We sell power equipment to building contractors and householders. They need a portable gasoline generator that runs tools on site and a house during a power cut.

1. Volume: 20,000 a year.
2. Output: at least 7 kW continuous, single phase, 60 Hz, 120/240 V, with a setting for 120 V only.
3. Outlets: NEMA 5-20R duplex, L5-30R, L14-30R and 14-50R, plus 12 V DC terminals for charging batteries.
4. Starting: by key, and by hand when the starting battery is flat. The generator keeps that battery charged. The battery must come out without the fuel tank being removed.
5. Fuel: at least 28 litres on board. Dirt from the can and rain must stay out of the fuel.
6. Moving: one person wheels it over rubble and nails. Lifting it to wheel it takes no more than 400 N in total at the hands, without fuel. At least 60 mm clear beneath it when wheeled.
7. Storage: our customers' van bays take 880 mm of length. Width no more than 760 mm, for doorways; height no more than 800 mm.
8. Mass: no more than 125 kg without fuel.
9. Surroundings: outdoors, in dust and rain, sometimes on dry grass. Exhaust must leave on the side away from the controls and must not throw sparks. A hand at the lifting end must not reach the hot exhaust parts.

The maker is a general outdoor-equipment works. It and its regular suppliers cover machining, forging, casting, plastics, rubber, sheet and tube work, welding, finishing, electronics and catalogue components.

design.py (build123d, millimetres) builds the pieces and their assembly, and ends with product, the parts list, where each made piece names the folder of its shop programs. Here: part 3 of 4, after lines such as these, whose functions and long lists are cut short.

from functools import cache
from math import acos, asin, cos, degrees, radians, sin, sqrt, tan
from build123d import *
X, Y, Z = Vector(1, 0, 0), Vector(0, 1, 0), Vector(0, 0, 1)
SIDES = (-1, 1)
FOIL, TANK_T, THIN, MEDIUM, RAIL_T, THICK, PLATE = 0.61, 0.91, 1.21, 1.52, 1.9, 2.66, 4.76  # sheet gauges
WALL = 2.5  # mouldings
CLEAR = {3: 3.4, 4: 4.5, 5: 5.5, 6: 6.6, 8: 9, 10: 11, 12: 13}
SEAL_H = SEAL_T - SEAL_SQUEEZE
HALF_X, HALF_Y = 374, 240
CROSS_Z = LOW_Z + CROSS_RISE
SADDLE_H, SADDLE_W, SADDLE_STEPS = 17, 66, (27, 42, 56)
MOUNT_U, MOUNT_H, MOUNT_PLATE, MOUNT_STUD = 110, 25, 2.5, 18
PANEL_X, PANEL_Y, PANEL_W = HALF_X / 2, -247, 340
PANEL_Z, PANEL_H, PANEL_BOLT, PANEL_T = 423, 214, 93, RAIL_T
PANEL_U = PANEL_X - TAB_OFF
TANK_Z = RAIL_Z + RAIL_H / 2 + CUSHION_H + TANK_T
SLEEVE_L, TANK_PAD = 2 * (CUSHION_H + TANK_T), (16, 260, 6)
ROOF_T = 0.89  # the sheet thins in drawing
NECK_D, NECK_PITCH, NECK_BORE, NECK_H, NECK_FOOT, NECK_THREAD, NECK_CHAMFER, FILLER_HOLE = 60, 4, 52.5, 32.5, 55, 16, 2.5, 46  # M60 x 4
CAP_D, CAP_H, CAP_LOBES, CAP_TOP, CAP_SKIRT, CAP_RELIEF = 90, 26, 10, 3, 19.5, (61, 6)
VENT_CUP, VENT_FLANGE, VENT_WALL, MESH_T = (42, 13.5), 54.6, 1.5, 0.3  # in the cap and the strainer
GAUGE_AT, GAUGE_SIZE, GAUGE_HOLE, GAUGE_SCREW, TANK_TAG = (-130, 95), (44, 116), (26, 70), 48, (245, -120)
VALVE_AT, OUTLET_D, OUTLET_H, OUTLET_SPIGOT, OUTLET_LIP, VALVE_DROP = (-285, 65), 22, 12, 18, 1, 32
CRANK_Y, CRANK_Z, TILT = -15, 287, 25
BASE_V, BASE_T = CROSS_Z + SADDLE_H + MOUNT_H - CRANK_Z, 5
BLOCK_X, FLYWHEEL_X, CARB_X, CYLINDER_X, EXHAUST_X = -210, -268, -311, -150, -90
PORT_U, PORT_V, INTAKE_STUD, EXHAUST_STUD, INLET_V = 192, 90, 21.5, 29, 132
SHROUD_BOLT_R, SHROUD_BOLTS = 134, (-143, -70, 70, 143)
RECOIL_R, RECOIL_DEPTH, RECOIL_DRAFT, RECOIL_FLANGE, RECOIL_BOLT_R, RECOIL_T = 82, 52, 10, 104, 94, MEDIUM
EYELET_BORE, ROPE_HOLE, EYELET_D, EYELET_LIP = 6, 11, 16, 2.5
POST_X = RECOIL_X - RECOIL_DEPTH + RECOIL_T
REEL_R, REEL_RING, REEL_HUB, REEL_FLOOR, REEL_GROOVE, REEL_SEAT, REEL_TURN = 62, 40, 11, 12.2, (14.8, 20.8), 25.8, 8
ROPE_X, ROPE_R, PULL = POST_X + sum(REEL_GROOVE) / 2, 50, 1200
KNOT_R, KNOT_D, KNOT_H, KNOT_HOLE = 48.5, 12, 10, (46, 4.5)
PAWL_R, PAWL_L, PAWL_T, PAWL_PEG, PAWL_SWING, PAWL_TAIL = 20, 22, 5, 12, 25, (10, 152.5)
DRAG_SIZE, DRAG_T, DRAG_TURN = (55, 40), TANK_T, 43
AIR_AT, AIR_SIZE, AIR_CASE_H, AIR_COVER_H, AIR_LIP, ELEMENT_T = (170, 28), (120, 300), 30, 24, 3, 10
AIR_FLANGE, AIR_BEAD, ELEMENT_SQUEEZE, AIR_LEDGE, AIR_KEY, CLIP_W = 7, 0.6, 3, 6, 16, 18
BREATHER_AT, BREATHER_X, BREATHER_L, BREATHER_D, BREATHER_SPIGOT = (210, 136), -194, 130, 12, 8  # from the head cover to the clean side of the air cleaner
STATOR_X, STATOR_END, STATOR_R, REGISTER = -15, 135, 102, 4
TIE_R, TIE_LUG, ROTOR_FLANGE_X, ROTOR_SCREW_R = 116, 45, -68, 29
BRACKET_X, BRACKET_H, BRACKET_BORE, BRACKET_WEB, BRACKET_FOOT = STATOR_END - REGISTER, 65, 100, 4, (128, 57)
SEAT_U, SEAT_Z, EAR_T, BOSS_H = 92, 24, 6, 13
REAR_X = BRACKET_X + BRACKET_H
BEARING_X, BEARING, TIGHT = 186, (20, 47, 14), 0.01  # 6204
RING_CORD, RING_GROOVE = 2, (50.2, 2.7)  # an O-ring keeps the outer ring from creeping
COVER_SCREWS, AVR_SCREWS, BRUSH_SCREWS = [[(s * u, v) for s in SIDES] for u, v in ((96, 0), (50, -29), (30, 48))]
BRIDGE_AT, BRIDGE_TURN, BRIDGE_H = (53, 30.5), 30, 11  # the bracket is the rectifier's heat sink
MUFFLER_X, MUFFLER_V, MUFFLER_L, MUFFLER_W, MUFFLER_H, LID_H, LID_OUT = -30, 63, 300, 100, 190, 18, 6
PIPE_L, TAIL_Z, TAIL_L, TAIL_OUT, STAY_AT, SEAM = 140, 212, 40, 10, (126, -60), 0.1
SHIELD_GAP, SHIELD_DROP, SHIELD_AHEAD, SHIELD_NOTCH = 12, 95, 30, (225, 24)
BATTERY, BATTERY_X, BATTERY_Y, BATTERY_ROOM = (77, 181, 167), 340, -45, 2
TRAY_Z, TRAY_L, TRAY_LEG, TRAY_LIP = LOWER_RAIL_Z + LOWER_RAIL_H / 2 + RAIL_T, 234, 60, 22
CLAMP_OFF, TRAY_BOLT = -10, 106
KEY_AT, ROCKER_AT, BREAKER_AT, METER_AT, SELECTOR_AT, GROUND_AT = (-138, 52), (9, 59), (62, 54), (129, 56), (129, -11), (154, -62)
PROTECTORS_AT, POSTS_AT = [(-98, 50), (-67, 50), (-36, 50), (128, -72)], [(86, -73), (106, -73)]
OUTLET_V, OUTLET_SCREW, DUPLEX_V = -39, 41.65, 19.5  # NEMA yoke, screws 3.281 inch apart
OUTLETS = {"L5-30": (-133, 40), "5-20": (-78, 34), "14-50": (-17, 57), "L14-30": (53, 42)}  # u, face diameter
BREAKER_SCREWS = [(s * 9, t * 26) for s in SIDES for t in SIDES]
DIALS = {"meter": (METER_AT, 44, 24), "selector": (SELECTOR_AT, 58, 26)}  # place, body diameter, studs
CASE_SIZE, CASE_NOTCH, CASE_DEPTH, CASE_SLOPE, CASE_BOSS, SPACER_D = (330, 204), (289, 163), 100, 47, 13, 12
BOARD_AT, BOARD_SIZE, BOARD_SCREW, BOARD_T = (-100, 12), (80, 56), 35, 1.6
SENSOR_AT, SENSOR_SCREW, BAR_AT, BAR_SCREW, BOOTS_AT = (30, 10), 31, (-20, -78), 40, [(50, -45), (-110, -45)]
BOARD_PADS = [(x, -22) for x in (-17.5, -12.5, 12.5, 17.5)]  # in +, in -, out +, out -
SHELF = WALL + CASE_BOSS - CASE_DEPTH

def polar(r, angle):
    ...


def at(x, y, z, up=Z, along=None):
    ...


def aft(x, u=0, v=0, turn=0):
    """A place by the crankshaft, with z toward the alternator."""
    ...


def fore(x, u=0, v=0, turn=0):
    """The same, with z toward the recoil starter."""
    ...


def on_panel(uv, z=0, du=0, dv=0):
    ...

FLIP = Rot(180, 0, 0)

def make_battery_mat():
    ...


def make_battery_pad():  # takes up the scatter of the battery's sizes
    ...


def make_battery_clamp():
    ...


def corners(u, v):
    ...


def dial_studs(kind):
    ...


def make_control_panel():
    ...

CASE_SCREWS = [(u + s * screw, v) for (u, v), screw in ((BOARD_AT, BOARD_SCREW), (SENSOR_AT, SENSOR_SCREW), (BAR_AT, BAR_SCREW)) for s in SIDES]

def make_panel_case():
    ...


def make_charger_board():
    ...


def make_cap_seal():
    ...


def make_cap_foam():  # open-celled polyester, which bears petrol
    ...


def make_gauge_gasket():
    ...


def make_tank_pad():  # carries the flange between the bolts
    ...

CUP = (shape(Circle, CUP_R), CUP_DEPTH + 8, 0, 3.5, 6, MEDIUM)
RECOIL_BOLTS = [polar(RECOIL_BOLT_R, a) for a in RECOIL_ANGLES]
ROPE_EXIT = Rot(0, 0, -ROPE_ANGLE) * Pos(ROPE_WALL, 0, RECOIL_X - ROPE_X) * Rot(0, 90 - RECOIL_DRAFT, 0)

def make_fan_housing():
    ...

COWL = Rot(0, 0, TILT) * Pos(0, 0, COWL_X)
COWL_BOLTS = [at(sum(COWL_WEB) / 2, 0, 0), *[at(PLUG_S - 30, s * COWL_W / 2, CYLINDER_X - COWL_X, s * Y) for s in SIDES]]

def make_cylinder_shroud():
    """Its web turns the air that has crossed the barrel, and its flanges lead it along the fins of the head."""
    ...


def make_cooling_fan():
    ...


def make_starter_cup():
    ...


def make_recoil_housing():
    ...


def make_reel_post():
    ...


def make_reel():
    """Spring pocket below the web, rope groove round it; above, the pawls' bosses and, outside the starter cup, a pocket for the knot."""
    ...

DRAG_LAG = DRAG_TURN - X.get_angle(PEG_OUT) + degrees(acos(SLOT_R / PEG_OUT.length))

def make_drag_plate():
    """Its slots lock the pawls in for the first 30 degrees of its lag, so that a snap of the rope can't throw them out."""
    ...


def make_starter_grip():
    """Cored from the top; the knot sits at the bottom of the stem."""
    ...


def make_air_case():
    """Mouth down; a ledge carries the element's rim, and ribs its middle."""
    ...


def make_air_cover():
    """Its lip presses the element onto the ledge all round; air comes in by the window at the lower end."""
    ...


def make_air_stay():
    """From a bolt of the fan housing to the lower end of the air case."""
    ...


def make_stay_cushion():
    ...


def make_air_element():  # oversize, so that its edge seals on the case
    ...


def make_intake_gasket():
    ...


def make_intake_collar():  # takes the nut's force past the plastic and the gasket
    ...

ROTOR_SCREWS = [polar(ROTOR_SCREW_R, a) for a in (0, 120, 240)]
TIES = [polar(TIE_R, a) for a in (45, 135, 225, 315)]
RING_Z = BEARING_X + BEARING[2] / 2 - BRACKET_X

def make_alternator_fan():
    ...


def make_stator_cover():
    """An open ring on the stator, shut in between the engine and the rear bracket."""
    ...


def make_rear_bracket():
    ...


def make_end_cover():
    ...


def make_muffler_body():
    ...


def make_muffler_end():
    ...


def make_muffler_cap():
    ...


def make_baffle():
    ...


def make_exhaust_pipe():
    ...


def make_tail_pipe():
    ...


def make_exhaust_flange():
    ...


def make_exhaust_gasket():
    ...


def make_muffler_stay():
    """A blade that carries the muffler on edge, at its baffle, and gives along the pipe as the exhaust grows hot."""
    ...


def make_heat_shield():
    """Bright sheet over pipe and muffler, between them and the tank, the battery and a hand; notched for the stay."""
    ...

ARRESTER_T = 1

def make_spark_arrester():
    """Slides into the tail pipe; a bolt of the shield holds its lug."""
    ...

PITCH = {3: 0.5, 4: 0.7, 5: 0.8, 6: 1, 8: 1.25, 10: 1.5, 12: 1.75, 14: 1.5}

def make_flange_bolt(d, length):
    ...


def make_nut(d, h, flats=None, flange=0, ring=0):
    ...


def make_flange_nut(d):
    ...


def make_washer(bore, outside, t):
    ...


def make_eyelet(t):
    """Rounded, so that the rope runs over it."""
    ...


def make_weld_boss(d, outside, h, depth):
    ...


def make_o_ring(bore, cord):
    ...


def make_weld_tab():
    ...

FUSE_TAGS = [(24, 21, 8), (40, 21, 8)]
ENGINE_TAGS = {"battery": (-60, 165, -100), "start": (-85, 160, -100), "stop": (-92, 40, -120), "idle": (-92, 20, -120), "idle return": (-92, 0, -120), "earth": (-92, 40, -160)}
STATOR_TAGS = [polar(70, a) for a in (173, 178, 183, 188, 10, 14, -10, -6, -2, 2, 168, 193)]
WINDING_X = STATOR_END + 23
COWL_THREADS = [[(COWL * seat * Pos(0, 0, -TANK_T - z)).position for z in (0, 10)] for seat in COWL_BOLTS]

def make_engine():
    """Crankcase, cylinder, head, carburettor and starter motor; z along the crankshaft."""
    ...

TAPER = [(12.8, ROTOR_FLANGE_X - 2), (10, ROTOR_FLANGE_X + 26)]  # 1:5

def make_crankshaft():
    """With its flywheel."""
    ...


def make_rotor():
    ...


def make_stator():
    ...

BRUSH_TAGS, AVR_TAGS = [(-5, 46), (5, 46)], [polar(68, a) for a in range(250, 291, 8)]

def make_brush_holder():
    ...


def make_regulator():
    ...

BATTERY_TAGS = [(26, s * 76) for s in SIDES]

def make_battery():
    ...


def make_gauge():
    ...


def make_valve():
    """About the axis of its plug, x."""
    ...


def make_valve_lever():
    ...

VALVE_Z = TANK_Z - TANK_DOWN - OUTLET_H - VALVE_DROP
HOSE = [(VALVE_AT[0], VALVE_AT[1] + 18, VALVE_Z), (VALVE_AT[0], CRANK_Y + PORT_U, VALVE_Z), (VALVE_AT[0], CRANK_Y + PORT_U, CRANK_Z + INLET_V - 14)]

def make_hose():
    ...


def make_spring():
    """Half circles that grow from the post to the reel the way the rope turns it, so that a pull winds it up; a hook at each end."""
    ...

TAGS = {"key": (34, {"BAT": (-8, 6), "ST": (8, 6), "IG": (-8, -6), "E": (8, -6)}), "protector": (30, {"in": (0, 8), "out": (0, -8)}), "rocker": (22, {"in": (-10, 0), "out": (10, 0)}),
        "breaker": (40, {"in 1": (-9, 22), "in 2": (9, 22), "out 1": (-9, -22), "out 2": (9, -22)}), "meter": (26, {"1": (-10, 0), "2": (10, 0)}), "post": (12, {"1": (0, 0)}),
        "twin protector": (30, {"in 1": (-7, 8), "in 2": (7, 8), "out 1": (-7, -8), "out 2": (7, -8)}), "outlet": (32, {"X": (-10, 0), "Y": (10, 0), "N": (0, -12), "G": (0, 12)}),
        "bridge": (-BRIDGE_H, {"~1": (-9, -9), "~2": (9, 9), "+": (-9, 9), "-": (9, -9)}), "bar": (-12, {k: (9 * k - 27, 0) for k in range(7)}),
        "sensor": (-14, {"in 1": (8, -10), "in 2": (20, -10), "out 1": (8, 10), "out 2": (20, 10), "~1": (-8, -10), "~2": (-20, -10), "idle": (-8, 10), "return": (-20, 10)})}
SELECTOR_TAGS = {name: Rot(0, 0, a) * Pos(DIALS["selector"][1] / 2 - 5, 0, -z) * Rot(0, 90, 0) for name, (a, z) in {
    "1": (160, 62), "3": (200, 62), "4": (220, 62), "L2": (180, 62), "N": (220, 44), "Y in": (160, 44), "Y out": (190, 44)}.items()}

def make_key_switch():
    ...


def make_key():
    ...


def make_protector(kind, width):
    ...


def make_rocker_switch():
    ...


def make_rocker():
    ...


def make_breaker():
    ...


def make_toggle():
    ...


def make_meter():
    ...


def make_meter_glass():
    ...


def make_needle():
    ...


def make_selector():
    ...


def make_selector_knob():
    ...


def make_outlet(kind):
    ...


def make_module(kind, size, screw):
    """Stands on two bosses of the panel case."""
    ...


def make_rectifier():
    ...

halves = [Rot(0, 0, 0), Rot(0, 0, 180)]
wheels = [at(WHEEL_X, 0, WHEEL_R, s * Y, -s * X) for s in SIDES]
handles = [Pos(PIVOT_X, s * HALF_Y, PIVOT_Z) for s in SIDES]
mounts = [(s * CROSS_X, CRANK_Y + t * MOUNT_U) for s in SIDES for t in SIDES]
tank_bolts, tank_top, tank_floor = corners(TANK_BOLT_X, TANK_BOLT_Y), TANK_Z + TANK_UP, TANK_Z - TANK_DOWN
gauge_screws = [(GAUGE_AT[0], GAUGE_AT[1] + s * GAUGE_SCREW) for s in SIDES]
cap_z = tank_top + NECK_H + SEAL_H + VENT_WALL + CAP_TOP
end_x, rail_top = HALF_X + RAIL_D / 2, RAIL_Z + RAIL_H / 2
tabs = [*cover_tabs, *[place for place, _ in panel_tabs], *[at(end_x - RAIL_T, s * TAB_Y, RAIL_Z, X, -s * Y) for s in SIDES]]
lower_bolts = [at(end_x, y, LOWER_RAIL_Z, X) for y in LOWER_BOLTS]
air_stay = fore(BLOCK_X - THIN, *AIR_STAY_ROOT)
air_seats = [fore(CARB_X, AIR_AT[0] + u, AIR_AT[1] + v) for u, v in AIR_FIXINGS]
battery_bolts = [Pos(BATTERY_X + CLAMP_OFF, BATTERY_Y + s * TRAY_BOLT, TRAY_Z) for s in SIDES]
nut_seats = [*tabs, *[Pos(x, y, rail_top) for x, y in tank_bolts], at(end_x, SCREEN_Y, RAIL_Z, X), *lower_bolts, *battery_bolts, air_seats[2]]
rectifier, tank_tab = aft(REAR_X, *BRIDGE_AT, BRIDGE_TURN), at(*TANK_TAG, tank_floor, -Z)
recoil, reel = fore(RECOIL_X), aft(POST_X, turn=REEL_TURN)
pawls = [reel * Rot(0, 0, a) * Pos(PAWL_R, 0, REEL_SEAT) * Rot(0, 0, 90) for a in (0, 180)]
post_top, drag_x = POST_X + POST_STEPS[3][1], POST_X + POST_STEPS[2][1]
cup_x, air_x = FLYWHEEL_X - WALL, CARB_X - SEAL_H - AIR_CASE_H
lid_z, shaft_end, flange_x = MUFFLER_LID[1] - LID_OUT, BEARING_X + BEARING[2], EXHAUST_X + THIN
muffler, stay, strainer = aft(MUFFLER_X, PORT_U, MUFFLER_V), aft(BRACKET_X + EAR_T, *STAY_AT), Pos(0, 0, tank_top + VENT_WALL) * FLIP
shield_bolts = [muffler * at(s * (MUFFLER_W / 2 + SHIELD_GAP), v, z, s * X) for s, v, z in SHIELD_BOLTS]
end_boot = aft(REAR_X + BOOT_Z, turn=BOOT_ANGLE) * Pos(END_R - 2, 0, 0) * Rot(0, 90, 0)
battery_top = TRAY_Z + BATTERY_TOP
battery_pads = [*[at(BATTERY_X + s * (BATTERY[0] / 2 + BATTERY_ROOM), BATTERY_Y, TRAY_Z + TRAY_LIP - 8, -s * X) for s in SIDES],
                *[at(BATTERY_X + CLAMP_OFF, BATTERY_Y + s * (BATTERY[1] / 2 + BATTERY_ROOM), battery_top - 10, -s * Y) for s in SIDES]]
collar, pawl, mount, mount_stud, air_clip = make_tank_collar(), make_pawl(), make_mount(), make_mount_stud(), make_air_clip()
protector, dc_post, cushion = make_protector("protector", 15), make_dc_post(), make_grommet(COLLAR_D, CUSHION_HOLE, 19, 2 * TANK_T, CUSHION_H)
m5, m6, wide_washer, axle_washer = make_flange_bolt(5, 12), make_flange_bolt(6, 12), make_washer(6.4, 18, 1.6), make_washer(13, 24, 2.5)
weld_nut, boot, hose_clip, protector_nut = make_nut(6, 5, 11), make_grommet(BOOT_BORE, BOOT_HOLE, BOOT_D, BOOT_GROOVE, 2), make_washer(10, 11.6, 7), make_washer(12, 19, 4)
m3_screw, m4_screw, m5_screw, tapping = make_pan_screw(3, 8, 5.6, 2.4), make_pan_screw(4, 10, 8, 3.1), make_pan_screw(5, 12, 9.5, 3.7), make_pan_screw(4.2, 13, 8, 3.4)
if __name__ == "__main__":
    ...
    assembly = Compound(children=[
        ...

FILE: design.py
        at(0, 0, cap_z - CAP_TOP, -Z) * make_cap_foam(),  # Cap foam-1
        at(0, 0, cap_z - CAP_TOP - VENT_WALL, -Z) * make_cap_seal(),  # Cap seal-1
        Pos(*GAUGE_AT, tank_top) * make_gauge_gasket(),  # Gauge gasket-1
        Pos(*GAUGE_AT, tank_top + SEAL_H) * make_gauge(),  # Fuel gauge-1

        *[at(x, y, tank_top - ROOF_T, -Z) * make_weld_boss(5, 12, 10, 8) for x, y in gauge_screws],  # Gauge weld nut
        *[Pos(x, y, tank_top + SEAL_H + 3) * m5_screw for x, y in gauge_screws],  # Gauge screw
        *[Pos(x, y, TANK_Z - TANK_T) * cushion for x, y in tank_bolts],  # Cushion
        *[Pos(x, y, TANK_Z - SLEEVE_L / 2) * collar for x, y in tank_bolts],  # Tank collar
        *[Pos(x, y, TANK_Z + SLEEVE_L / 2) * wide_washer for x, y in tank_bolts],  # Tank washer
        *[Pos(x, y, TANK_Z + SLEEVE_L / 2 + 1.6) * make_flange_bolt(6, 25) for x, y in tank_bolts],  # Tank bolt
        *[Pos(s * HALF_X, 0, rail_top) * make_tank_pad() for s in SIDES],  # Tank pad
        tank_tab * make_weld_tab(),  # Earth tab-1
        Pos(*VALVE_AT, VALVE_Z) * make_valve(),  # Fuel valve-1
        Pos(*VALVE_AT, VALVE_Z) * make_valve_lever(),  # Valve lever-1
        Pos(HOSE[0]) * make_hose(),  # Fuel hose-1
        *[place * Pos(0, 0, 3) * hose_clip for place in (at(*HOSE[0], Y), Pos(HOSE[2]))],  # Hose clip

        *[Pos(x, y, CROSS_Z + SADDLE_H) * mount for x, y in mounts],  # Rubber mount
        *[Pos(x, y, CROSS_Z + SADDLE_H) * end * mount_stud for x, y in mounts for end in (FLIP, Pos(0, 0, MOUNT_H))],  # Mount stud
        *[at(x, y, CROSS_Z + SADDLE_H - THICK, -Z) * make_flange_nut(10) for x, y in mounts],  # Mount nut
        *[Pos(x, y, CRANK_Z + BASE_V + BASE_T) * make_flange_nut(10) for x, y in mounts],  # Mount nut
        aft(0) * make_engine(),  # Engine-1
        aft(0) * make_crankshaft(),  # Crankshaft-1
        fore(FLYWHEEL_X) * make_cooling_fan(),  # Cooling fan-1
        aft(cup_x - CUP[1]) * make_starter_cup(),  # Starter cup-1
        fore(cup_x - MEDIUM) * make_flange_nut(14),  # Flywheel nut-1
        fore(BLOCK_X, turn=TILT) * make_fan_housing(),  # Fan housing-1
        *[fore(BLOCK_X - THIN - RAIL_T * (k == 1), *polar(SHROUD_BOLT_R, TILT + a)) * m6 for k, a in enumerate(SHROUD_BOLTS)],  # Housing bolt
        aft(0) * COWL * make_cylinder_shroud(),  # Cylinder shroud-1
        *[aft(0) * COWL * seat * make_flange_bolt(6, 8) for seat in COWL_BOLTS],  # Shroud bolt
        *[recoil * Pos(u, v, -THIN) * FLIP * weld_nut for u, v in RECOIL_BOLTS],  # Housing weld nut
        recoil * make_recoil_housing(),  # Recoil housing-1
        *[recoil * Pos(u, v, RECOIL_T) * make_flange_bolt(6, 8) for u, v in RECOIL_BOLTS],  # Recoil bolt
        aft(POST_X) * make_reel_post(),  # Reel post-1
        aft(POST_X + 3) * make_spring(),  # Recoil spring-1
        reel * make_reel(),  # Reel-1
        *[place * pawl for place in pawls],  # Pawl
        aft(drag_x, turn=REEL_TURN + DRAG_TURN) * make_drag_plate(),  # Drag plate-1
        aft(drag_x + DRAG_T) * make_washer(10.5, 18, post_top - drag_x - DRAG_T),  # Wave washer-1
        aft(post_top) * wide_washer,  # Reel washer-1
        aft(post_top + 1.6) * m6,  # Reel bolt-1
        recoil * ROPE_EXIT * Pos(0, 0, -RECOIL_T - 0.45) * make_eyelet(RECOIL_T + 0.45),  # Rope eyelet-1
        recoil * ROPE_EXIT * Pos(0, 0, EYELET_LIP) * make_starter_grip(),  # Starter grip-1
        fore(CARB_X, PORT_U, PORT_V) * make_intake_gasket(),  # Intake gasket-1
        fore(BREATHER_X, *BREATHER_AT) * make_washer(BREATHER_SPIGOT - 0.5, BREATHER_D, BREATHER_L),  # Breather tube-1
        aft(air_x, *AIR_AT) * make_air_case(),  # Air case-1
        *[seat * make_intake_collar() for seat in air_seats],  # Intake collar
        *[seat * Pos(0, 0, SEAL_H + WALL) * make_flange_nut(6) for seat in air_seats[:2]],  # Intake nut
        air_stay * make_air_stay(),  # Air stay-1
        air_seats[2] * make_stay_cushion(),  # Stay cushion-1
        air_seats[2] * Pos(0, 0, SEAL_H + WALL) * make_flange_bolt(6, 16),  # Air case bolt-1
        aft(air_x + AIR_LIP - ELEMENT_SQUEEZE, *AIR_AT) * make_air_element(),  # Air element-1
        fore(air_x, *AIR_AT) * make_air_cover(),  # Air cover-1
        *[aft(air_x, *AIR_AT) * half * Pos(AIR_SIZE[0] / 2 + AIR_FLANGE, 0) * air_clip for half in halves],  # Air clip

        aft(0) * make_rotor(),  # Rotor-1
        aft(ROTOR_FLANGE_X - WALL) * make_alternator_fan(),  # Alternator fan-1
        *[fore(ROTOR_FLANGE_X - WALL, u, v) * make_flange_bolt(5, 8) for u, v in ROTOR_SCREWS],  # Fan bolt
        aft(BEARING_X) * make_washer(BEARING[0], 28.6, BEARING[2]),  # Bearing inner ring-1
        aft(BEARING_X) * make_washer(28.7, *BEARING[1:]),  # Bearing outer ring-1
        aft(shaft_end) * make_washer(10.5, 20, 2),  # Rotor washer-1
        aft(shaft_end + 2) * make_flange_bolt(10, 290),  # Rotor bolt-1
        aft(0) * make_stator(),  # Stator-1
        aft(STATOR_X + REGISTER) * make_stator_cover(),  # Stator cover-1
        aft(BRACKET_X) * make_rear_bracket(),  # Rear bracket-1
        aft(BRACKET_X + RING_Z) * make_o_ring(BEARING[1] - 1, RING_CORD),  # Creep ring-1
        *[aft(BRACKET_X + TIE_LUG, u, v) * make_flange_bolt(6, 200) for u, v in TIES],  # Tie bolt
        aft(REAR_X) * make_brush_holder(),  # Brush holder-1
        aft(REAR_X) * make_regulator(),  # Voltage regulator-1
        *[aft(REAR_X + 4, u, v) * m5 for u, v in BRUSH_SCREWS + AVR_SCREWS],  # Bracket bolt
        rectifier * make_rectifier(),  # Rectifier-1
        rectifier * Pos(0, 0, BRIDGE_H) * make_flange_bolt(5, 20),  # Rectifier bolt-1
        aft(REAR_X) * make_end_cover(),  # End cover-1
        *[aft(REAR_X + TANK_T, u, v) * m5 for u, v in COVER_SCREWS],  # Bracket bolt
        end_boot * boot,  # Boot-1

        muffler * make_muffler_body(),  # Muffler body-1
        fore(MUFFLER_X + lid_z, PORT_U, MUFFLER_V, 180) * make_muffler_cap(),  # Muffler cap-1
        aft(MUFFLER_X + MUFFLER_L - lid_z, PORT_U, MUFFLER_V) * make_muffler_end(),  # Muffler end-1
        aft(MUFFLER_X + MUFFLER_L / 2, PORT_U, MUFFLER_V) * make_baffle(),  # Baffle-1
        aft(flange_x + 1, PORT_U, PORT_V) * make_exhaust_pipe(),  # Exhaust pipe-1
        muffler * at(MUFFLER_W / 2 + TAIL_OUT, 0, TAIL_Z, -X) * make_tail_pipe(),  # Tail pipe-1
        muffler * at(MUFFLER_W / 2 + SHIELD_GAP + TANK_T, 0, TAIL_Z, X, Z) * make_spark_arrester(),  # Spark arrester-1
        aft(flange_x, PORT_U, PORT_V) * make_exhaust_flange(),  # Exhaust flange-1
        aft(EXHAUST_X, PORT_U, PORT_V) * make_exhaust_gasket(),  # Exhaust gasket-1
        *[aft(flange_x + PLATE, PORT_U, PORT_V + s * EXHAUST_STUD) * make_flange_nut(8) for s in SIDES],  # Exhaust nut
        muffler * make_heat_shield(),  # Heat shield-1
        *[place * FLIP * make_weld_boss(6, 14, SHIELD_GAP, 10) for place in shield_bolts],  # Shield boss
        *[place * Pos(0, 0, TANK_T + ARRESTER_T * (k == 0)) * make_flange_bolt(6, 8) for k, place in enumerate(shield_bolts)],  # Shield bolt
        stay * make_muffler_stay(),  # Muffler stay-1
        stay * Pos(0, 0, THICK) * make_flange_bolt(8, 20),  # Stay bolt-1
        stay * Pos(0, 0, -EAR_T) * FLIP * make_flange_nut(8),  # Stay nut-1

        Pos(BATTERY_X, BATTERY_Y, TRAY_Z) * make_battery_mat(),  # Battery mat-1
        *[place * make_battery_pad() for place in battery_pads],  # Battery pad
        Pos(BATTERY_X, BATTERY_Y, battery_top - BATTERY[2]) * make_battery(),  # Battery-1
        Pos(BATTERY_X + CLAMP_OFF, BATTERY_Y, TRAY_Z) * make_battery_clamp(),  # Battery clamp-1
        *[place * Pos(0, 0, RAIL_T) * m6 for place in battery_bolts],  # Battery bolt
        Pos(BATTERY_X, BATTERY_Y, battery_top) * Pos(BATTERY_TAGS[0]) * make_washer(9.6, 16, 16),  # Terminal boot-1

        on_panel((0, 0), PANEL_T) * make_control_panel(),  # Control panel-1
        on_panel((0, 0)) * make_panel_case(),  # Panel case-1
        *[on_panel(uv, -WALL) * make_washer(CLEAR[6], SPACER_D, WALL) for uv in corners(PANEL_U, PANEL_BOLT)],  # Case spacer
        *[on_panel(uv, -CASE_DEPTH) * boot for uv in BOOTS_AT],  # Boot
        on_panel(BOARD_AT, SHELF) * make_charger_board(),  # Charger board-1
        on_panel(SENSOR_AT, SHELF) * make_module("sensor", (54, 36), SENSOR_SCREW),  # Current sensor-1
        on_panel(BAR_AT, SHELF) * make_module("bar", (72, 14), BAR_SCREW),  # Neutral bar-1
        *[on_panel(uv, SHELF + h) * tapping for uv, h in zip(CASE_SCREWS, (BOARD_T, BOARD_T, 3, 3, 3, 3))],  # Case screw
        on_panel(KEY_AT) * make_key_switch(),  # Key switch-1
        on_panel(KEY_AT) * make_key(),  # Key-1
        on_panel(KEY_AT, PANEL_T) * make_washer(22, 29, 5),  # Key bezel-1
        *[on_panel(PROTECTORS_AT[k]) * protector for k in (0, 1, 3)],  # Protector
        on_panel(PROTECTORS_AT[2]) * make_protector("twin protector", 28),  # Twin protector-1
        *[on_panel(uv, PANEL_T) * protector_nut for uv in PROTECTORS_AT],  # Protector nut
        on_panel(ROCKER_AT) * make_rocker_switch(),  # Idle switch-1
        on_panel(ROCKER_AT) * make_rocker(),  # Idle rocker-1
        on_panel(BREAKER_AT) * make_breaker(),  # Breaker-1
        on_panel(BREAKER_AT) * Rot(22, 0, 0) * make_toggle(),  # Breaker toggle-1
        *[on_panel(BREAKER_AT, PANEL_T, u, v) * m3_screw for u, v in BREAKER_SCREWS],  # Breaker screw
        on_panel(METER_AT) * make_meter(),  # Voltmeter-1
        on_panel(METER_AT) * make_meter_glass(),  # Meter glass-1
        on_panel(METER_AT, PANEL_T, 0, -5) * Rot(0, 0, 45) * make_needle(),  # Needle-1
        on_panel(SELECTOR_AT) * make_selector(),  # Selector-1
        on_panel(SELECTOR_AT, PANEL_T + 5) * make_selector_knob(),  # Selector knob-1
        *[on_panel(uv, 0, u, v) * FLIP * make_nut(4, 3.2) for kind, (uv, *_) in DIALS.items() for u, v in dial_studs(kind)],  # Dial nut
        on_panel((OUTLETS["L5-30"][0], OUTLET_V)) * make_outlet("L5-30"),  # Locking outlet 120 V-1
        on_panel((OUTLETS["5-20"][0], OUTLET_V)) * make_outlet("5-20"),  # Duplex outlet-1
        on_panel((OUTLETS["14-50"][0], OUTLET_V)) * make_outlet("14-50"),  # Range outlet-1
        on_panel((OUTLETS["L14-30"][0], OUTLET_V)) * make_outlet("L14-30"),  # Locking outlet 240 V-1
        *[on_panel((u, OUTLET_V + s * OUTLET_SCREW), PANEL_T) * m4_screw for u, _ in OUTLETS.values() for s in SIDES],  # Outlet screw
        on_panel(POSTS_AT[0]) * dc_post,  # Plus post-1
        on_panel(POSTS_AT[1]) * dc_post,  # Minus post-1
        *[on_panel(uv) * FLIP * make_nut(10, 3, 13) for uv in POSTS_AT],  # Post nut
        on_panel(GROUND_AT) * FLIP * make_flange_bolt(6, 16),  # Earth stud-1
        *[on_panel(GROUND_AT, PANEL_T + z) * make_flange_nut(6) for z in (0, 6)],  # Earth nut
    ])

    def n(name, *numbers):
        return [f"{name}-{k}" for k in numbers or (1,)]

    def upto(name, last, first=1):
        return n(name, *range(first, last + 1))

    def made(material, finish, *names, **more):
        return {name: {"folder": name.lower().replace(" ", "_"), "material": material, "finish": finish, **more} for name in names}

    def bought(what, *names, **more):
        return {name: {"bought": what, **more} for name in names}

    def thread(male, d, z0, z1, uv=(0, 0), pitch=None):
        return {"male": male, "d": d, "pitch": pitch or PITCH[d], "from": [*uv, z0], "to": [*uv, z1]}

    def bolts(d, length, *names, pitch=None, locked=False):
        threads = [thread(True, d, -length, min(0, 50 - length), pitch=pitch)]
        return bought(f"serrated flange bolt DIN 6921 M{d}{f'x{pitch}' if pitch else ''}x{length}{', thread lock' if locked else ''}", *names, material="steel", finish="zinc steel", threads=threads)

    def nuts(what, d, h, *names, pitch=None, material="steel", finish="zinc steel"):
        return bought(what, *names, material=material, finish=finish, threads=[thread(False, d, 0, h, pitch=pitch)])

    def device(what, *names, material="bakelite", finish="black plastic", grams=40, threads=()):
        return bought(what, *names, material=material, finish=finish, grams=grams, threads=list(threads))

    def put(copies, way=Z, travel=60, **more):
        return {"put": copies, "from": list(way), "travel": travel, **more}

    def led(copies, *path):
        return {"put": copies, "path": [list(move) for move in path]}

    def group(name, first, *steps):
        return {"group": name, "steps": [{"put": first}, *steps]}

    def joined(how, *pairs):
        return [[a, b, how] for some, others in pairs for a in some for b in others]

    def hinge(name, place, axis, on="frame", **more):
        return {"name": name, "type": "hinge", "on": on, "moves": name, "at": place.position, "axis": axis, **more}

    # Wiring: an end is a point and the way out of it
    def tag(kind, uv, name):
        depth, places = TAGS[kind]
        return (on_panel(uv, -depth - 6, *places[name]).position, Y) if depth > 0 else (on_panel(uv, SHELF - depth + 6, *places[name]).position, -Y)

    def wire(d, colour, start, end, *between):
        points = [start, *between, (end[0], -end[1])]
        return {"d": d, "finish": f"{colour} plastic", "through": [["frame", point, way] for point, way in points]}

    def chain(d, colour, *ends):
        """Wires from end to end, dressed flat inside the panel case."""
        middles = [(Vector((a.X + b.X) / 2, PANEL_Y + 55, (a.Z + b.Z) / 2), (b - a).normalized()) for (a, _), (b, _) in zip(ends, ends[1:])]
        return [wire(d, colour, a, b, middle) for a, b, middle in zip(ends, ends[1:], middles)]

    def outlet(kind, name):
        return tag("outlet", (OUTLETS[kind][0], OUTLET_V), name)

    def stator(k):
        return aft(WINDING_X + 6, *STATOR_TAGS[k]).position, X

    def engine(name):
        u, v, x = ENGINE_TAGS[name]
        return (aft(x, u - 4, v).position, -Y) if u < -88 else (aft(x + 8, u, v).position, X)

    def bundle(k):
        """Eight cores, thick and thin by turns, round a ninth."""
        return polar(5.5, 45 * k) if k < 8 else (0, 0)

    def out_of_case(boot, k):
        return on_panel(BOOTS_AT[boot], -CASE_DEPTH, *bundle(k)).position, Y

    def into_alternator(k):
        core = (end_boot * Pos(*bundle(k))).position, -end_boot.z_axis.direction
        return out_of_case(0, k), core

    def from_winding(k):
        return *into_alternator(k), (aft(REAR_X, bundle(k)[0] - 58, bundle(k)[1]).position, -X)

    def to_engine(k):
        return out_of_case(1, k), (Vector(-30, -134 - 3 * (k % 2), 405 - 4 * k), -X)

    def past_battery(k):
        return (Vector(270, -134, 325 - 5 * k), -Z), (Vector(335, -175 - 5 * k, 240), X), (Vector(end_x + 12, -160 - 12 * k, 210), -Z)

    def selector(name):
        place = on_panel(SELECTOR_AT) * SELECTOR_TAGS[name] * Pos(0, 0, 4)
        return place.position, place.z_axis.direction

    def bridge(name):
        return (rectifier * Pos(*TAGS["bridge"][1][name], BRIDGE_H + 6)).position, X

    key, breaker, twin, sensor, bar, rocker, meter = [lambda name, kind=kind, uv=uv: tag(kind, uv, name) for kind, uv in (
        ("key", KEY_AT), ("breaker", BREAKER_AT), ("twin protector", PROTECTORS_AT[2]), ("sensor", SENSOR_AT), ("bar", BAR_AT), ("rocker", ROCKER_AT), ("meter", METER_AT))]
    protectors = [(tag("protector", uv, "in"), tag("protector", uv, "out")) for uv in PROTECTORS_AT]
    posts = [tag("post", uv, "1") for uv in POSTS_AT]
    plus, minus = [(Vector(BATTERY_X + u, BATTERY_Y + v, battery_top + 6), Z) for u, v in BATTERY_TAGS]
    fuse = [((lower_bolts[1] * Pos(point)).position, Z) for point in FUSE_TAGS]
    earth, frame_earth, tank_earth = (on_panel(GROUND_AT, -6).position, Y), ((lower_bolts[0] * Pos(0, 0, 6)).position, X), ((tank_tab * Pos(0, 0, 11)).position, -Z)
    board = [(on_panel(BOARD_AT, SHELF + BOARD_T, u, v).position, -Y) for u, v in BOARD_PADS]
    avr, brushes = [[(aft(REAR_X + z, *uv).position, X) for uv in places] for z, places in ((28, AVR_TAGS), (10, BRUSH_TAGS))]
    eyelet = recoil * ROPE_EXIT
    rope = {"d": 4, "finish": "white nylon", "through": [  # its knots, and its turns on the reel, are left out
        ["reel", aft(POST_X + REEL_SEAT, 0, KNOT_HOLE[0]).position, -X], ["reel", aft(ROPE_X, -3, KNOT_HOLE[0]).position, -Y],
        ["frame", eyelet.position, eyelet.z_axis.direction], ["starter grip", (eyelet * Pos(0, 0, 9)).position, eyelet.z_axis.direction]]}
    wires = [  # ring tags, and the sleeves round the bundles outside the case, are left out
        # Mains. Winding 1-2 lies between L1 and the floating neutral; the selector sets 3-4 in series with it or beside it.
        *[wire(5, colour, end, stator(k), *from_winding(2 * k)) for k, (colour, end) in enumerate((("red", selector("1")), ("white", bar(6)), ("grey", selector("3")), ("black", selector("4"))))],
        *chain(5, "red", selector("1"), sensor("in 1")), *chain(5, "red", sensor("out 1"), breaker("in 1")),
        *chain(5, "black", selector("L2"), sensor("in 2")), *chain(5, "black", sensor("out 2"), breaker("in 2")),
        *chain(5, "red", outlet("14-50", "X"), breaker("out 1"), twin("in 1"), protectors[1][0]), *chain(5, "black", selector("Y in"), breaker("out 2"), protectors[0][0]),
        # At 120 V the selector's third deck opens Y of the four-wire outlets, so that no neutral contact carries two legs
        *chain(5, "black", selector("Y out"), outlet("14-50", "Y"), twin("in 2")),
        *chain(5, "red", twin("out 1"), outlet("L14-30", "X")), *chain(5, "black", twin("out 2"), outlet("L14-30", "Y")),
        *chain(5, "black", protectors[0][1], outlet("L5-30", "X")), *chain(4, "red", protectors[1][1], outlet("5-20", "X")),
        *[chain(5, "white", bar(k + 1), end)[0] for k, end in enumerate([*[outlet(kind, "N") for kind in OUTLETS], selector("N")])],
        *chain(2, "red", meter("1"), breaker("in 1")), *chain(2, "white", meter("2"), bar(0)),
        # Earth: outlets, engine, frame and tank
        *chain(4, "green", earth, *[outlet(kind, "G") for kind in reversed(OUTLETS)]), wire(4, "green", outlet("L5-30", "G"), engine("earth"), *to_engine(0)),
        wire(4, "green", earth, frame_earth, (on_panel((110, -58), -60).position, -X), out_of_case(0, 8), *past_battery(0)),
        wire(4, "green", tank_earth, frame_earth, *past_battery(1)),
        # 12 V: winding, rectifier, protector, posts and charger
        *[wire(3, "blue", bridge(f"~{k + 1}"), stator(4 + k), (aft(REAR_X + 8, 62 + 4 * k, 6 + 2 * k).position, -X)) for k in (0, 1)],
        *[wire(3, colour, end, bridge(pole), *into_alternator(1 + 2 * k), (aft(REAR_X + 38, 0, 32 - 8 * k).position, Y)) for k, (colour, end, pole) in enumerate((("red", protectors[3][0], "+"), ("black", posts[1], "-")))],
        *chain(3, "red", protectors[3][1], posts[0], board[0]), *chain(3, "black", posts[1], board[1]),
        *chain(2, "brown", board[2], key("BAT")), *chain(2, "green", board[3], key("E"), outlet("L5-30", "G")),
        # Idle control: its own winding, both legs through the sensor, and the solenoid
        *[wire(2, "yellow", sensor(f"~{k + 1}"), stator(10 + k), *from_winding(5 + 2 * k)) for k in (0, 1)], *chain(2, "white", sensor("idle"), rocker("in")),
        *[wire(2, colour, a, engine(b), (on_panel((-60, -25 - 3 * k), -58).position, -X), *to_engine(k + 4)) for k, (colour, a, b) in enumerate((("white", rocker("out"), "idle"), ("grey", sensor("return"), "idle return")))],
        # Battery, fuse, key and engine
        wire(2, "brown", plus, fuse[1], (Vector(BATTERY_X + 28, -135, 392), -Y), (Vector(end_x, -165, 300), -Z)),
        wire(2, "brown", key("BAT"), fuse[0], out_of_case(1, 1), (Vector(170, -134, 340), X), *past_battery(2)),
        *[wire(2, colour, a, engine(b), *to_engine(k + 2)) for k, (colour, a, b) in enumerate((("blue", key("ST"), "start"), ("black", key("IG"), "stop")))],
        wire(7, "red", plus, engine("battery"), (Vector(320, -112, 415), -X), (Vector(150, -105, 440), -X)),
        wire(7, "black", minus, engine("earth"), (Vector(220, -40, 425), -X), (Vector(-20, -110, 395), -X), (Vector(-130, -135, 345), -X)),
        # Field: exciter and sensing windings, regulator, brushes
        *[wire(2, "blue", avr[k], stator(6 + k), (aft(REAR_X + 32, 45, -25 + 3 * k).position, Z), (aft(REAR_X, 58, 3 * k - 10).position, -X)) for k in range(4)],
        *[wire(2, colour, avr[4 + k], brushes[k], (aft(REAR_X + 38, 22 + 4 * k, 0).position, Z)) for k, colour in enumerate(("red", "white"))],
    ]

    BLACK, RED, GREY, ZINC = "black paint", "#b5221b paint", "dark grey paint", "zinc steel"
    ENGINE, ALTERNATOR = "gasoline engine 419 cc 16 hp, bare, with flywheel, carburettor with automatic choke, and 12 V starter", "stator and rotor set, 2 poles, 8 kW 120/240 V 60 Hz, with an 18 V charging winding and a 12 V control winding"
    MOUNT = "anti-vibration mount 48 x 25, natural rubber of 40 Shore A bonded to M10 steel studs"
    hoops = upto("Hoop", 2)
    nut_hosts = upto("Tab", len(tabs)) + ["End rail-1"] * 2 + ["Side member-1"] * 3 + ["Lower rail-1"] * 4 + ["Battery tray-1"] * 2 + ["Air stay-1"]
    pull_way, slip, rope_mm = Vector(-3, -3, 2).normalized(), 7, radians(ROPE_R)  # slip: turn of the reel before the pawls bear; rope_mm: to a degree
    product = {
        "name": "Portable gasoline generator",
        "yearly": 20000,
        "pieces": {
            **made("mild steel S235", BLACK, "Hoop", "Top tube", "Post", "Long rail", "Panel rail", "End rail", "Lower rail", "Side member", "Cross member", "Saddle", "Axle beam",
                   "Axle plate", "Axle stop", "Handle bracket", "Battery tray", "Battery clamp", "Air stay", "Foot", "Foot plate", "Foot sole", "Handle"),
            **made("steel DC01", BLACK, "Tab", "Recoil housing", "End cover", "Muffler guard"),
            **made("galvanised steel DX51D", ZINC, "Stator cover", "Cylinder shroud", "Heat shield"),
            **made("steel DC01", RED, "Frame cover", "Tank top", "Tank bottom", "Fan housing"),
            **made("steel DC01", GREY, "Side panel", "Battery guard", "Control panel"),
            **made("steel DC01", "silver paint", "Rim half"),
            **made("mild steel S235", "silver paint", "Hub"),
            **made("steel DC01", ZINC, "Starter cup", "Drag plate"),
            **made("mild steel S235", ZINC, "Tank collar", "Intake collar"),
            **made("steel C45", ZINC, "Axle"),
            **made("cold-heading steel C10C", BLACK, "Reel post"),
            **made("mild steel S235", RED, "Filler neck", threads=[thread(True, NECK_D, NECK_H, NECK_H - NECK_THREAD, pitch=NECK_PITCH)]),
            **made("mild steel S235", RED, "Tank outlet"),
            **made("steel DC01", "black enamel", "Muffler body", "Muffler cap", "Muffler end", "Baffle"),
            **made("mild steel S235", "black enamel", "Exhaust pipe", "Tail pipe", "Exhaust flange", "Muffler stay"),
            **made("copper", "copper", "Exhaust gasket"),
            **made("aluminium A380", "aluminium", "Rear bracket"),
            **made("zinc", "zinc", "Pawl"),
            **made("PA6-GF30", "white plastic", "Cooling fan", "Alternator fan", "Reel"),
            **made("PA6", "black plastic", "Fuel cap", threads=[thread(False, NECK_D, -CAP_SKIRT, -CAP_TOP - CAP_RELIEF[1], pitch=NECK_PITCH)]),
            **made("acetal (POM)", "black plastic", "Bush", "Strainer", "Cap baffle"),
            **made("PP", "black plastic", "Air case", "Air cover", "Starter grip"),
            **made("PC-ABS V0", "black plastic", "Panel case"),
            **made("rubber EPDM", "black rubber", "Grip", "Pad", "Friction washer"),
            **made("rubber NBR", "black rubber", "Cap seal", "Gauge gasket", "Intake gasket", "Stay cushion", "Tank pad"),
            **made("foam", "black rubber", "Tyre"),  # flat-free polyurethane
            **made("foam", "yellow foam", "Air element", "Cap foam"), **made("foam", "black foam", "Battery mat", "Battery pad"),
            **made("FR4", "green", "Charger board"),
            **bought(ENGINE, "Engine", material="aluminium", finish="aluminium", grams=21000, threads=[
                *[thread(False, 6, BLOCK_X, BLOCK_X + 14, polar(SHROUD_BOLT_R, TILT + a)) for a in SHROUD_BOLTS],
                *[{"male": False, "d": 6, "pitch": PITCH[6], "from": start, "to": end} for start, end in COWL_THREADS],
                *[thread(False, 6, STATOR_X + REGISTER, STATOR_X + REGISTER - 30, uv) for uv in TIES],
                *[thread(True, 6, CARB_X - 12, CARB_X, (PORT_U, PORT_V + s * INTAKE_STUD)) for s in SIDES],
                *[thread(True, 8, EXHAUST_X + 16, EXHAUST_X, (PORT_U, PORT_V + s * EXHAUST_STUD)) for s in SIDES]]),
            **bought(ENGINE, "Crankshaft", material="steel", finish="steel", grams=8500, threads=[thread(True, 14, cup_x - 18, cup_x), thread(False, 10, TAPER[1][1], -95, pitch=1.25)]),
            **bought(ALTERNATOR, "Stator", material="steel", finish="copper", grams=17000),
            **bought(ALTERNATOR, "Rotor", material="steel", finish="steel", grams=10500, threads=[thread(False, 5, ROTOR_FLANGE_X, ROTOR_FLANGE_X + 6, uv) for uv in ROTOR_SCREWS]),
            **bought("BEARING 6204", "Bearing inner ring", "Bearing outer ring"),
            **device("carbon brush holder with two sprung brushes", "Brush holder"),
            **device("automatic voltage regulator 8 kW, potted", "Voltage regulator", grams=200),
            **bought("sealed lead-acid battery 12 V 18 Ah", "Battery", material="ABS", finish="dark grey plastic", grams=5400),
            **bought(MOUNT, "Rubber mount", material="rubber NR", finish="black rubber"),
            **bought(MOUNT, "Mount stud", material="steel", finish=ZINC, threads=[thread(True, 10, MOUNT_STUD, 0)]),
            **bought("spark arrester 28.5 with stainless screen of 0.5 mm mesh", "Spark arrester", material="stainless steel 304", finish="stainless steel"),
            **bought("nylon filter sock, 0.25 mm mesh", "Strainer mesh", material="PA6", finish="white plastic"),
            **bought("insulating boot for a 10 mm post", "Terminal boot", material="rubber EPDM", finish="red rubber"),
            **bought("compression limiter 6.6 x 12 x 2.5", "Case spacer", material="steel", finish=ZINC),
            **bought("float fuel gauge", "Fuel gauge", material="acetal", finish="dark grey plastic", grams=60),
            **bought("fuel valve M14x1.5 with sediment cup and thread sealant", "Fuel valve", material="zinc", finish="zinc", threads=[thread(True, 14, VALVE_DROP + OUTLET_H, VALVE_DROP)]),
            **bought("fuel valve M14x1.5 with sediment cup and thread sealant", "Valve lever", material="acetal", finish="black plastic"),
            **bought("fuel hose 5.6 x 10", "Fuel hose", material="rubber NBR", finish="black rubber"),
            **bought("breather hose 7.5 x 12 for hot oil mist", "Breather tube", material="rubber FKM", finish="black rubber"),
            **bought("spring hose clip 10", "Hose clip", material="spring steel", finish=ZINC),
            **bought("spring clip for 5 mm flanges", "Air clip", material="spring steel", finish=ZINC, flexible=True),
            **bought("flat spiral recoil spring 8 x 0.6 x 2250, wound 4 turns", "Recoil spring", material="spring steel", finish="steel", flexible=True),
            **bought("rope eyelet 6 x 11", "Rope eyelet", material="brass", finish="brass"),
            **bought("grommet 9.5 x 16 x 19", "Cushion", material="rubber NBR", finish="black rubber"),
            **bought("cable grommet 18 x 24, groove 1.6", "Boot", material="rubber EPDM", finish="black rubber"),
            **device("key switch OFF-ON-START 12 V", "Key", material="brass", finish="chrome", grams=8),
            **device("key switch OFF-ON-START 12 V", "Key switch", material="zinc", finish="chrome", threads=[thread(True, 22, 7, 0, pitch=1)]),
            **nuts("bezel nut M22x1", 22, 5, "Key bezel", pitch=1, material="brass", finish="chrome"),
            **device("push-reset circuit protector 250 V (30, 20 and 8 A)", "Protector", finish="grey plastic", grams=20, threads=[thread(True, 12, 8, 0, pitch=1)]),
            **device("push-reset circuit protector 250 V 30 A, 2 poles with common trip", "Twin protector", finish="grey plastic", grams=40, threads=[thread(True, 12, 8, 0, pitch=1)]),
            **nuts("knurled bezel nut M12x1", 12, 4, "Protector nut", pitch=1, material="brass", finish="chrome"),
            **bought("snap-in rocker switch 12 V", "Idle switch", material="PA6", finish="black plastic", grams=12),
            **bought("snap-in rocker switch 12 V", "Idle rocker", material="PA6", finish="red plastic", grams=2),
            **device("circuit breaker, 2 poles, 32 A 250 V", "Breaker", grams=130, threads=[thread(False, 3, 0, -9, uv) for uv in BREAKER_SCREWS]),
            **device("circuit breaker, 2 poles, 32 A 250 V", "Breaker toggle", finish="blue plastic", grams=4),
            **device("panel voltmeter 150 V", "Voltmeter", finish="white plastic", grams=60, threads=[thread(True, 4, -7, 0, uv) for uv in dial_studs("meter")]),
            **bought("panel voltmeter 150 V", "Meter glass", material="acrylic", finish="clear"),
            **bought("panel voltmeter 150 V", "Needle", material="aluminium", finish="black paint"),
            **device("rotary cam switch 120 V - 120/240 V, 3 decks, 40 A a contact", "Selector", finish="light grey plastic", grams=260, threads=[thread(True, 4, -7, 0, uv) for uv in dial_studs("selector")]),
            **device("rotary cam switch 120 V - 120/240 V, 3 decks, 40 A a contact", "Selector knob", grams=12),
            **{name: device(f"receptacle NEMA {kind}R", name, grams=110, threads=[thread(False, 4, 0, -3, (0, s * OUTLET_SCREW)) for s in SIDES])[name]
               for name, kind in zip(("Locking outlet 120 V", "Duplex outlet", "Range outlet", "Locking outlet 240 V"), OUTLETS)},
            **device("insulated binding post 12 V 10 A", "Plus post", finish="red plastic", grams=10, threads=[thread(True, 10, -12, 0, pitch=0.75)]),
            **device("insulated binding post 12 V 10 A", "Minus post", grams=10, threads=[thread(True, 10, -12, 0, pitch=0.75)]),
            **nuts("panel nut M10x0.75", 10, 3, "Post nut", pitch=0.75),
            **device("idle control module 12 V AC, with rectifier and two 40 A sensing coils", "Current sensor"),
            **device("insulated neutral bar, 7 ways, 80 A", "Neutral bar"),
            **device("bridge rectifier KBPC2510", "Rectifier", material="aluminium", finish="aluminium", grams=25),  # its tags stand in resin, insulated from the case
            **device("splashproof blade fuse holder with 10 A fuse", "Fuse holder", material="PA6", grams=15),
            **bought("weld tab 6.3", "Earth tab", material="steel", finish="steel"),
            **bolts(5, 8, "Fan bolt", locked=True), **bolts(5, 12, "Bracket bolt"), **bolts(5, 20, "Rectifier bolt"),
            **bolts(6, 8, "Recoil bolt", "Shield bolt", "Shroud bolt"), **bolts(6, 12, "Reel bolt", locked=True),
            **bolts(6, 12, "Cover bolt", "Panel bolt", "Guard bolt", "Housing bolt", "Battery bolt", "Earth bolt", "Fuse bolt"),
            **bolts(6, 16, "Earth stud", "Air case bolt"), **bolts(6, 25, "Tank bolt"), **bolts(6, 200, "Tie bolt"),
            **bolts(8, 16, "Foot bolt"), **bolts(8, 20, "Stay bolt"), **bolts(8, 25, "Pad bolt"), **bolts(8, 55, "Handle bolt"),
            **bolts(10, 290, "Rotor bolt", pitch=1.25, locked=True),
            **nuts("serrated flange nut DIN 6923 M6", 6, 6, "Intake nut", "Earth nut"),
            **nuts("serrated flange nut DIN 6923 M8", 8, 8, "Pad nut", "Foot nut", "Exhaust nut", "Stay nut"),
            **nuts("serrated flange nut DIN 6923 M10", 10, 10, "Mount nut"),
            **nuts("flange nut DIN 6923 M14x1.5", 14, 14, "Flywheel nut"),
            **nuts("closed weld boss M5, 12 x 10", 5, 8, "Gauge weld nut", finish="steel"),
            **nuts("closed weld boss M6, 14 x 12", 6, 10, "Shield boss", finish="black enamel"),
            **nuts("weld nut DIN 929 M6", 6, 5, "Weld nut", finish=BLACK), **nuts("weld nut DIN 929 M6", 6, 5, "Housing weld nut", finish=RED),
            **bought("ISO7040 M12", "Axle nut"), **bought("ISO7040 M8", "Handle nut"), **bought("ISO4032 M4", "Dial nut"),
            **bought("ISO7089 M12", "Axle washer"), **bought("ISO7089 M10", "Rotor washer"), **bought("ORING 46x2", "Creep ring"),
            **bought("wave spring washer 10.5 x 18 x 0.2, 1.2 free, 35 N", "Wave washer", material="spring steel", finish="steel"),
            **bought("large washer ISO 7093 M6", "Tank washer", "Reel washer", material="steel", finish=ZINC),
            **bought("ISO7045 M3x8", "Breaker screw"), **bought("ISO7045 M4x10", "Outlet screw"), **bought("ISO7045 M5x12", "Gauge screw"), **bought("TAPPING 4.2x13", "Case screw"),
        },
        "bodies": {
            "frame": ["Hoop-1"],
            "crank": ["Crankshaft-1", "Cooling fan-1", "Starter cup-1", "Flywheel nut-1", "Rotor-1", "Alternator fan-1", *upto("Fan bolt", 3), "Bearing inner ring-1", "Rotor washer-1", "Rotor bolt-1"],
            "reel": ["Reel-1"], "drag plate": ["Drag plate-1"], "pawl 1": ["Pawl-1"], "pawl 2": ["Pawl-2"], "starter grip": ["Starter grip-1"],
            **{f"wheel {k}": [*n("Hub", k), *n("Tyre", k), *n("Rim half", 2 * k - 1, 2 * k), *n("Bush", 2 * k - 1, 2 * k)] for k in (1, 2)},
            **{f"handle {k}": [*n("Handle", k), *n("Grip", k), *n("Friction washer", 2 * k - 1, 2 * k)] for k in (1, 2)},
            "cap": ["Fuel cap-1", "Cap baffle-1", "Cap foam-1", "Cap seal-1"], "fuel lever": ["Valve lever-1"], "key": ["Key-1"], "rocker": ["Idle rocker-1"],
            "breaker": ["Breaker toggle-1"], "needle": ["Needle-1"], "selector": ["Selector knob-1"],
        },

        "joins": [
            *joined("weld", (hoops[:1], hoops[1:]), (hoops, ["End rail-1", "Lower rail-1", *upto("Cross member", 2)]),  # MIG
                    *[(n("Hoop", k), [f"{name}-{k}" for name in ("Top tube", "Long rail", "Axle plate", "Handle bracket")] + n("Tab", 20 + k) + upto("Tab", 4 * k, 4 * k - 3)) for k in (1, 2)],
                    (hoops[:1], ["Post-1", "Panel rail-1", *n("Tab", 9, 10, 15, 16, 19, 20)]), (["Post-1"], ["Long rail-1", "Panel rail-1", *n("Tab", 11, 12, 13, 14, 17, 18)]),
                    (["Cross member-1"], n("Saddle", 1, 2)), (["Cross member-2"], n("Saddle", 3, 4)), (["Lower rail-1", "Cross member-2"], ["Battery tray-1"]),
                    (["Axle beam-1"], upto("Axle plate", 2) + upto("Axle stop", 2)),
                    *[(n("Foot", k), n("Foot plate", k) + n("Foot sole", k)) for k in (1, 2)], (["Hub-1"], n("Rim half", 1, 2)), (["Hub-2"], n("Rim half", 3, 4)),
                    (["Muffler body-1"], ["Muffler cap-1", "Muffler end-1", "Baffle-1", "Tail pipe-1", "Muffler stay-1", *upto("Shield boss", 6)]), (["Exhaust pipe-1"], ["Muffler cap-1", "Exhaust flange-1"])),
            *joined("weld", (["Rim half-1"], ["Rim half-2"]), (["Rim half-3"], ["Rim half-4"]), (["Tank bottom-1", "Filler neck-1", *upto("Gauge weld nut", 2)], ["Tank top-1"]),  # spot, seam, projection
                    *[([host], n("Weld nut", k + 1)) for k, host in enumerate(nut_hosts)],
                    (["Tank bottom-1"], ["Tank outlet-1", "Earth tab-1"]), (["Fan housing-1"], upto("Housing weld nut", 3)), (["Recoil housing-1"], ["Reel post-1"])),
            *joined("overmould", *[(n("Tyre", k), n("Rim half", 2 * k - 1, 2 * k)) for k in (1, 2)], (["Strainer-1"], ["Strainer mesh-1"])),
            *joined("press", *[(n("Handle", k), n("Grip", k)) for k in (1, 2)], (["Rotor-1"], ["Bearing inner ring-1"]), (["Creep ring-1"], ["Bearing outer ring-1"]), (["Panel case-1"], upto("Case spacer", 4)),
                    (["Fuel cap-1"], ["Cap seal-1"]), (["Battery-1"], ["Terminal boot-1"]), (["Fuel hose-1"], ["Fuel valve-1", "Engine-1"]), (["Breather tube-1"], ["Engine-1", "Air case-1"])),  # rubber is stretched on by hand
            *joined("clamp", (["Fuel hose-1"], upto("Hose clip", 2))), *joined("snap", (upto("Air clip", 2), ["Air case-1", "Air cover-1"]), *[(n("Bush", 2 * k - 1, 2 * k), n("Hub", k)) for k in (1, 2)]),
            *joined("glue", (["Battery mat-1", *n("Battery pad", 1, 2)], ["Battery tray-1"]), (n("Battery pad", 3, 4), ["Battery clamp-1"]),
                    (["Tank pad-1"], ["End rail-1"]), (["Tank pad-2"], ["Side member-1"]), (["Stay cushion-1"], ["Air stay-1"])),  # self-adhesive
            *joined("glue", *[(n("Friction washer", 2 * k - 1, 2 * k), n("Handle", k)) for k in (1, 2)]),
            ["Meter glass-1", "Voltmeter-1", "glue"],  # the meter comes with its window fixed in
            ["Idle switch-1", "Control panel-1", "snap"], ["Strainer-1", "Tank top-1", "rests"], ["Rope eyelet-1", "Recoil housing-1", "stake"],
        ],
        "joints": [
            hinge("crank", aft(0), X), hinge("reel", aft(0), X),
            # The drag plate lags under the wave washer, and so swings the pawls out on a pull and in on the rewind
            hinge("drag plate", aft(0), X, "reel", range=[-DRAG_LAG, 0], after={"pull": DRAG_LAG * rope_mm}, holds_by=["Wave washer-1", "Drag plate-1"]),
            hinge("pawl 1", pawls[0], X, "reel"), hinge("pawl 2", pawls[1], X, "reel"),
            {"name": "pull", "type": "slide", "on": "frame", "moves": "starter grip", "at": eyelet.position, "axis": pull_way, "range": [0, PULL], "slack": True},
            *[hinge(f"wheel {k + 1}", wheels[k], Y) for k in (0, 1)],
            *[hinge(f"handle {k}", handles[k - 1], Y, range=[0, 89.7], holds_by=[f"Friction washer-{2 * k}", f"Handle bracket-{k}"]) for k in (1, 2)],
            {"name": "cap", "type": "screw", "on": "frame", "moves": "cap", "at": [0, 0, cap_z], "axis": Z, "pitch": NECK_PITCH, "range": [0, 1150], "comes_out": True},
            hinge("fuel lever", Pos(*VALVE_AT, VALVE_Z), X, range=[0, 90], holds_by=["Fuel valve-1", "Valve lever-1"]),
            hinge("key", on_panel(KEY_AT), Y, range=[-45, 45]), hinge("rocker", on_panel(ROCKER_AT), Z, range=[-6, 6]),  # key, rocker and selector have detents inside, and START springs back
            hinge("breaker", on_panel(BREAKER_AT), -X, range=[0, 44], holds_by=["Breaker-1", "Breaker toggle-1"]),
            hinge("needle", on_panel(METER_AT, 0, 0, -5), Y, range=[0, 90], holds_by="load"), hinge("selector", on_panel(SELECTOR_AT), Y, range=[-45, 45]),
        ],
        "stops": [*[{"joint": f"handle {k}", "at": end, "between": [f"{a}-{k}", f"{b}-{k}"]} for k in (1, 2) for end, a, b in ((0, "Handle", "Handle bracket"), (89.7, "Grip", "Hoop"))],
                  {"joint": "drag plate", "at": -DRAG_LAG, "between": ["Pawl-1", "Reel-1"]}, {"joint": "drag plate", "at": 0, "between": ["Drag plate-1", "Pawl-1"]},
                  {"joint": "pull", "at": 0, "between": ["Starter grip-1", "Rope eyelet-1"]}],
        "loops": [{"type": "slot", "between": ["drag plate", f"pawl {k + 1}"], "at": (pawls[k] * Pos(PAWL_PEG, 0, PAWL_T)).position, "axis": X,
                   "along": (reel * Rot(0, 0, DRAG_TURN)).y_axis.direction} for k in (0, 1)],
        "couples": [{"follows": "reel", "drive": "pull", "ratio": 1 / rope_mm, "cable": True}],
        "springs": [{"copy": "Recoil spring-1", "from": ["frame", aft(POST_X + 7, 9, 0).position], "to": ["reel", aft(POST_X + 7, REEL_RING + 2, 0).position]}],
        "cables": [rope, *wires],

        "order": [
            *[group(host, [host], *[put(n("Weld nut", k + 1), -nut_seats[k].z_axis.direction, 12) for k, other in enumerate(nut_hosts) if other == host]) for host in dict.fromkeys(nut_hosts)],
            group("front hoop", ["Hoop-1"], put(["Top tube-1"], Y, 170), put(["Post-1"], Z, 30), put(["Long rail-1", "Panel rail-1"], -Y), put(n("@Tab", 1, 3, *range(9, 21)), -Y),
                  put(n("@Tab", 2, 4)), put(["@Tab-21", "Handle bracket-1"], X)),
            group("rear hoop", ["Hoop-2"], put(["Top tube-2"], -Y, 170), put(["Long rail-2", *n("@Tab", 5, 7)], Y), put(n("@Tab", 6, 8)), put(["@Tab-22", "Handle bracket-2"], X)),
            group("axle beam", ["Axle beam-1"], put(upto("Axle stop", 2), -Z), put(["Axle plate-1"], -Y), put(["Axle plate-2"], Y)),
            group("frame", ["@front hoop"], put(["@rear hoop"], Y), put(upto("Cross member", 2)), put(upto("Saddle", 4)), put(["@axle beam"], Z, 100),
                  put(["@End rail-1"], -X), put(["@Lower rail-1"], X), put(["@Battery tray-1"], Z, 100)),
            group("side member", ["@Side member-1"], put(["Tank pad-2"])),

            group("fan housing", ["Fan housing-1"], put(upto("Housing weld nut", 3), X, 110)),
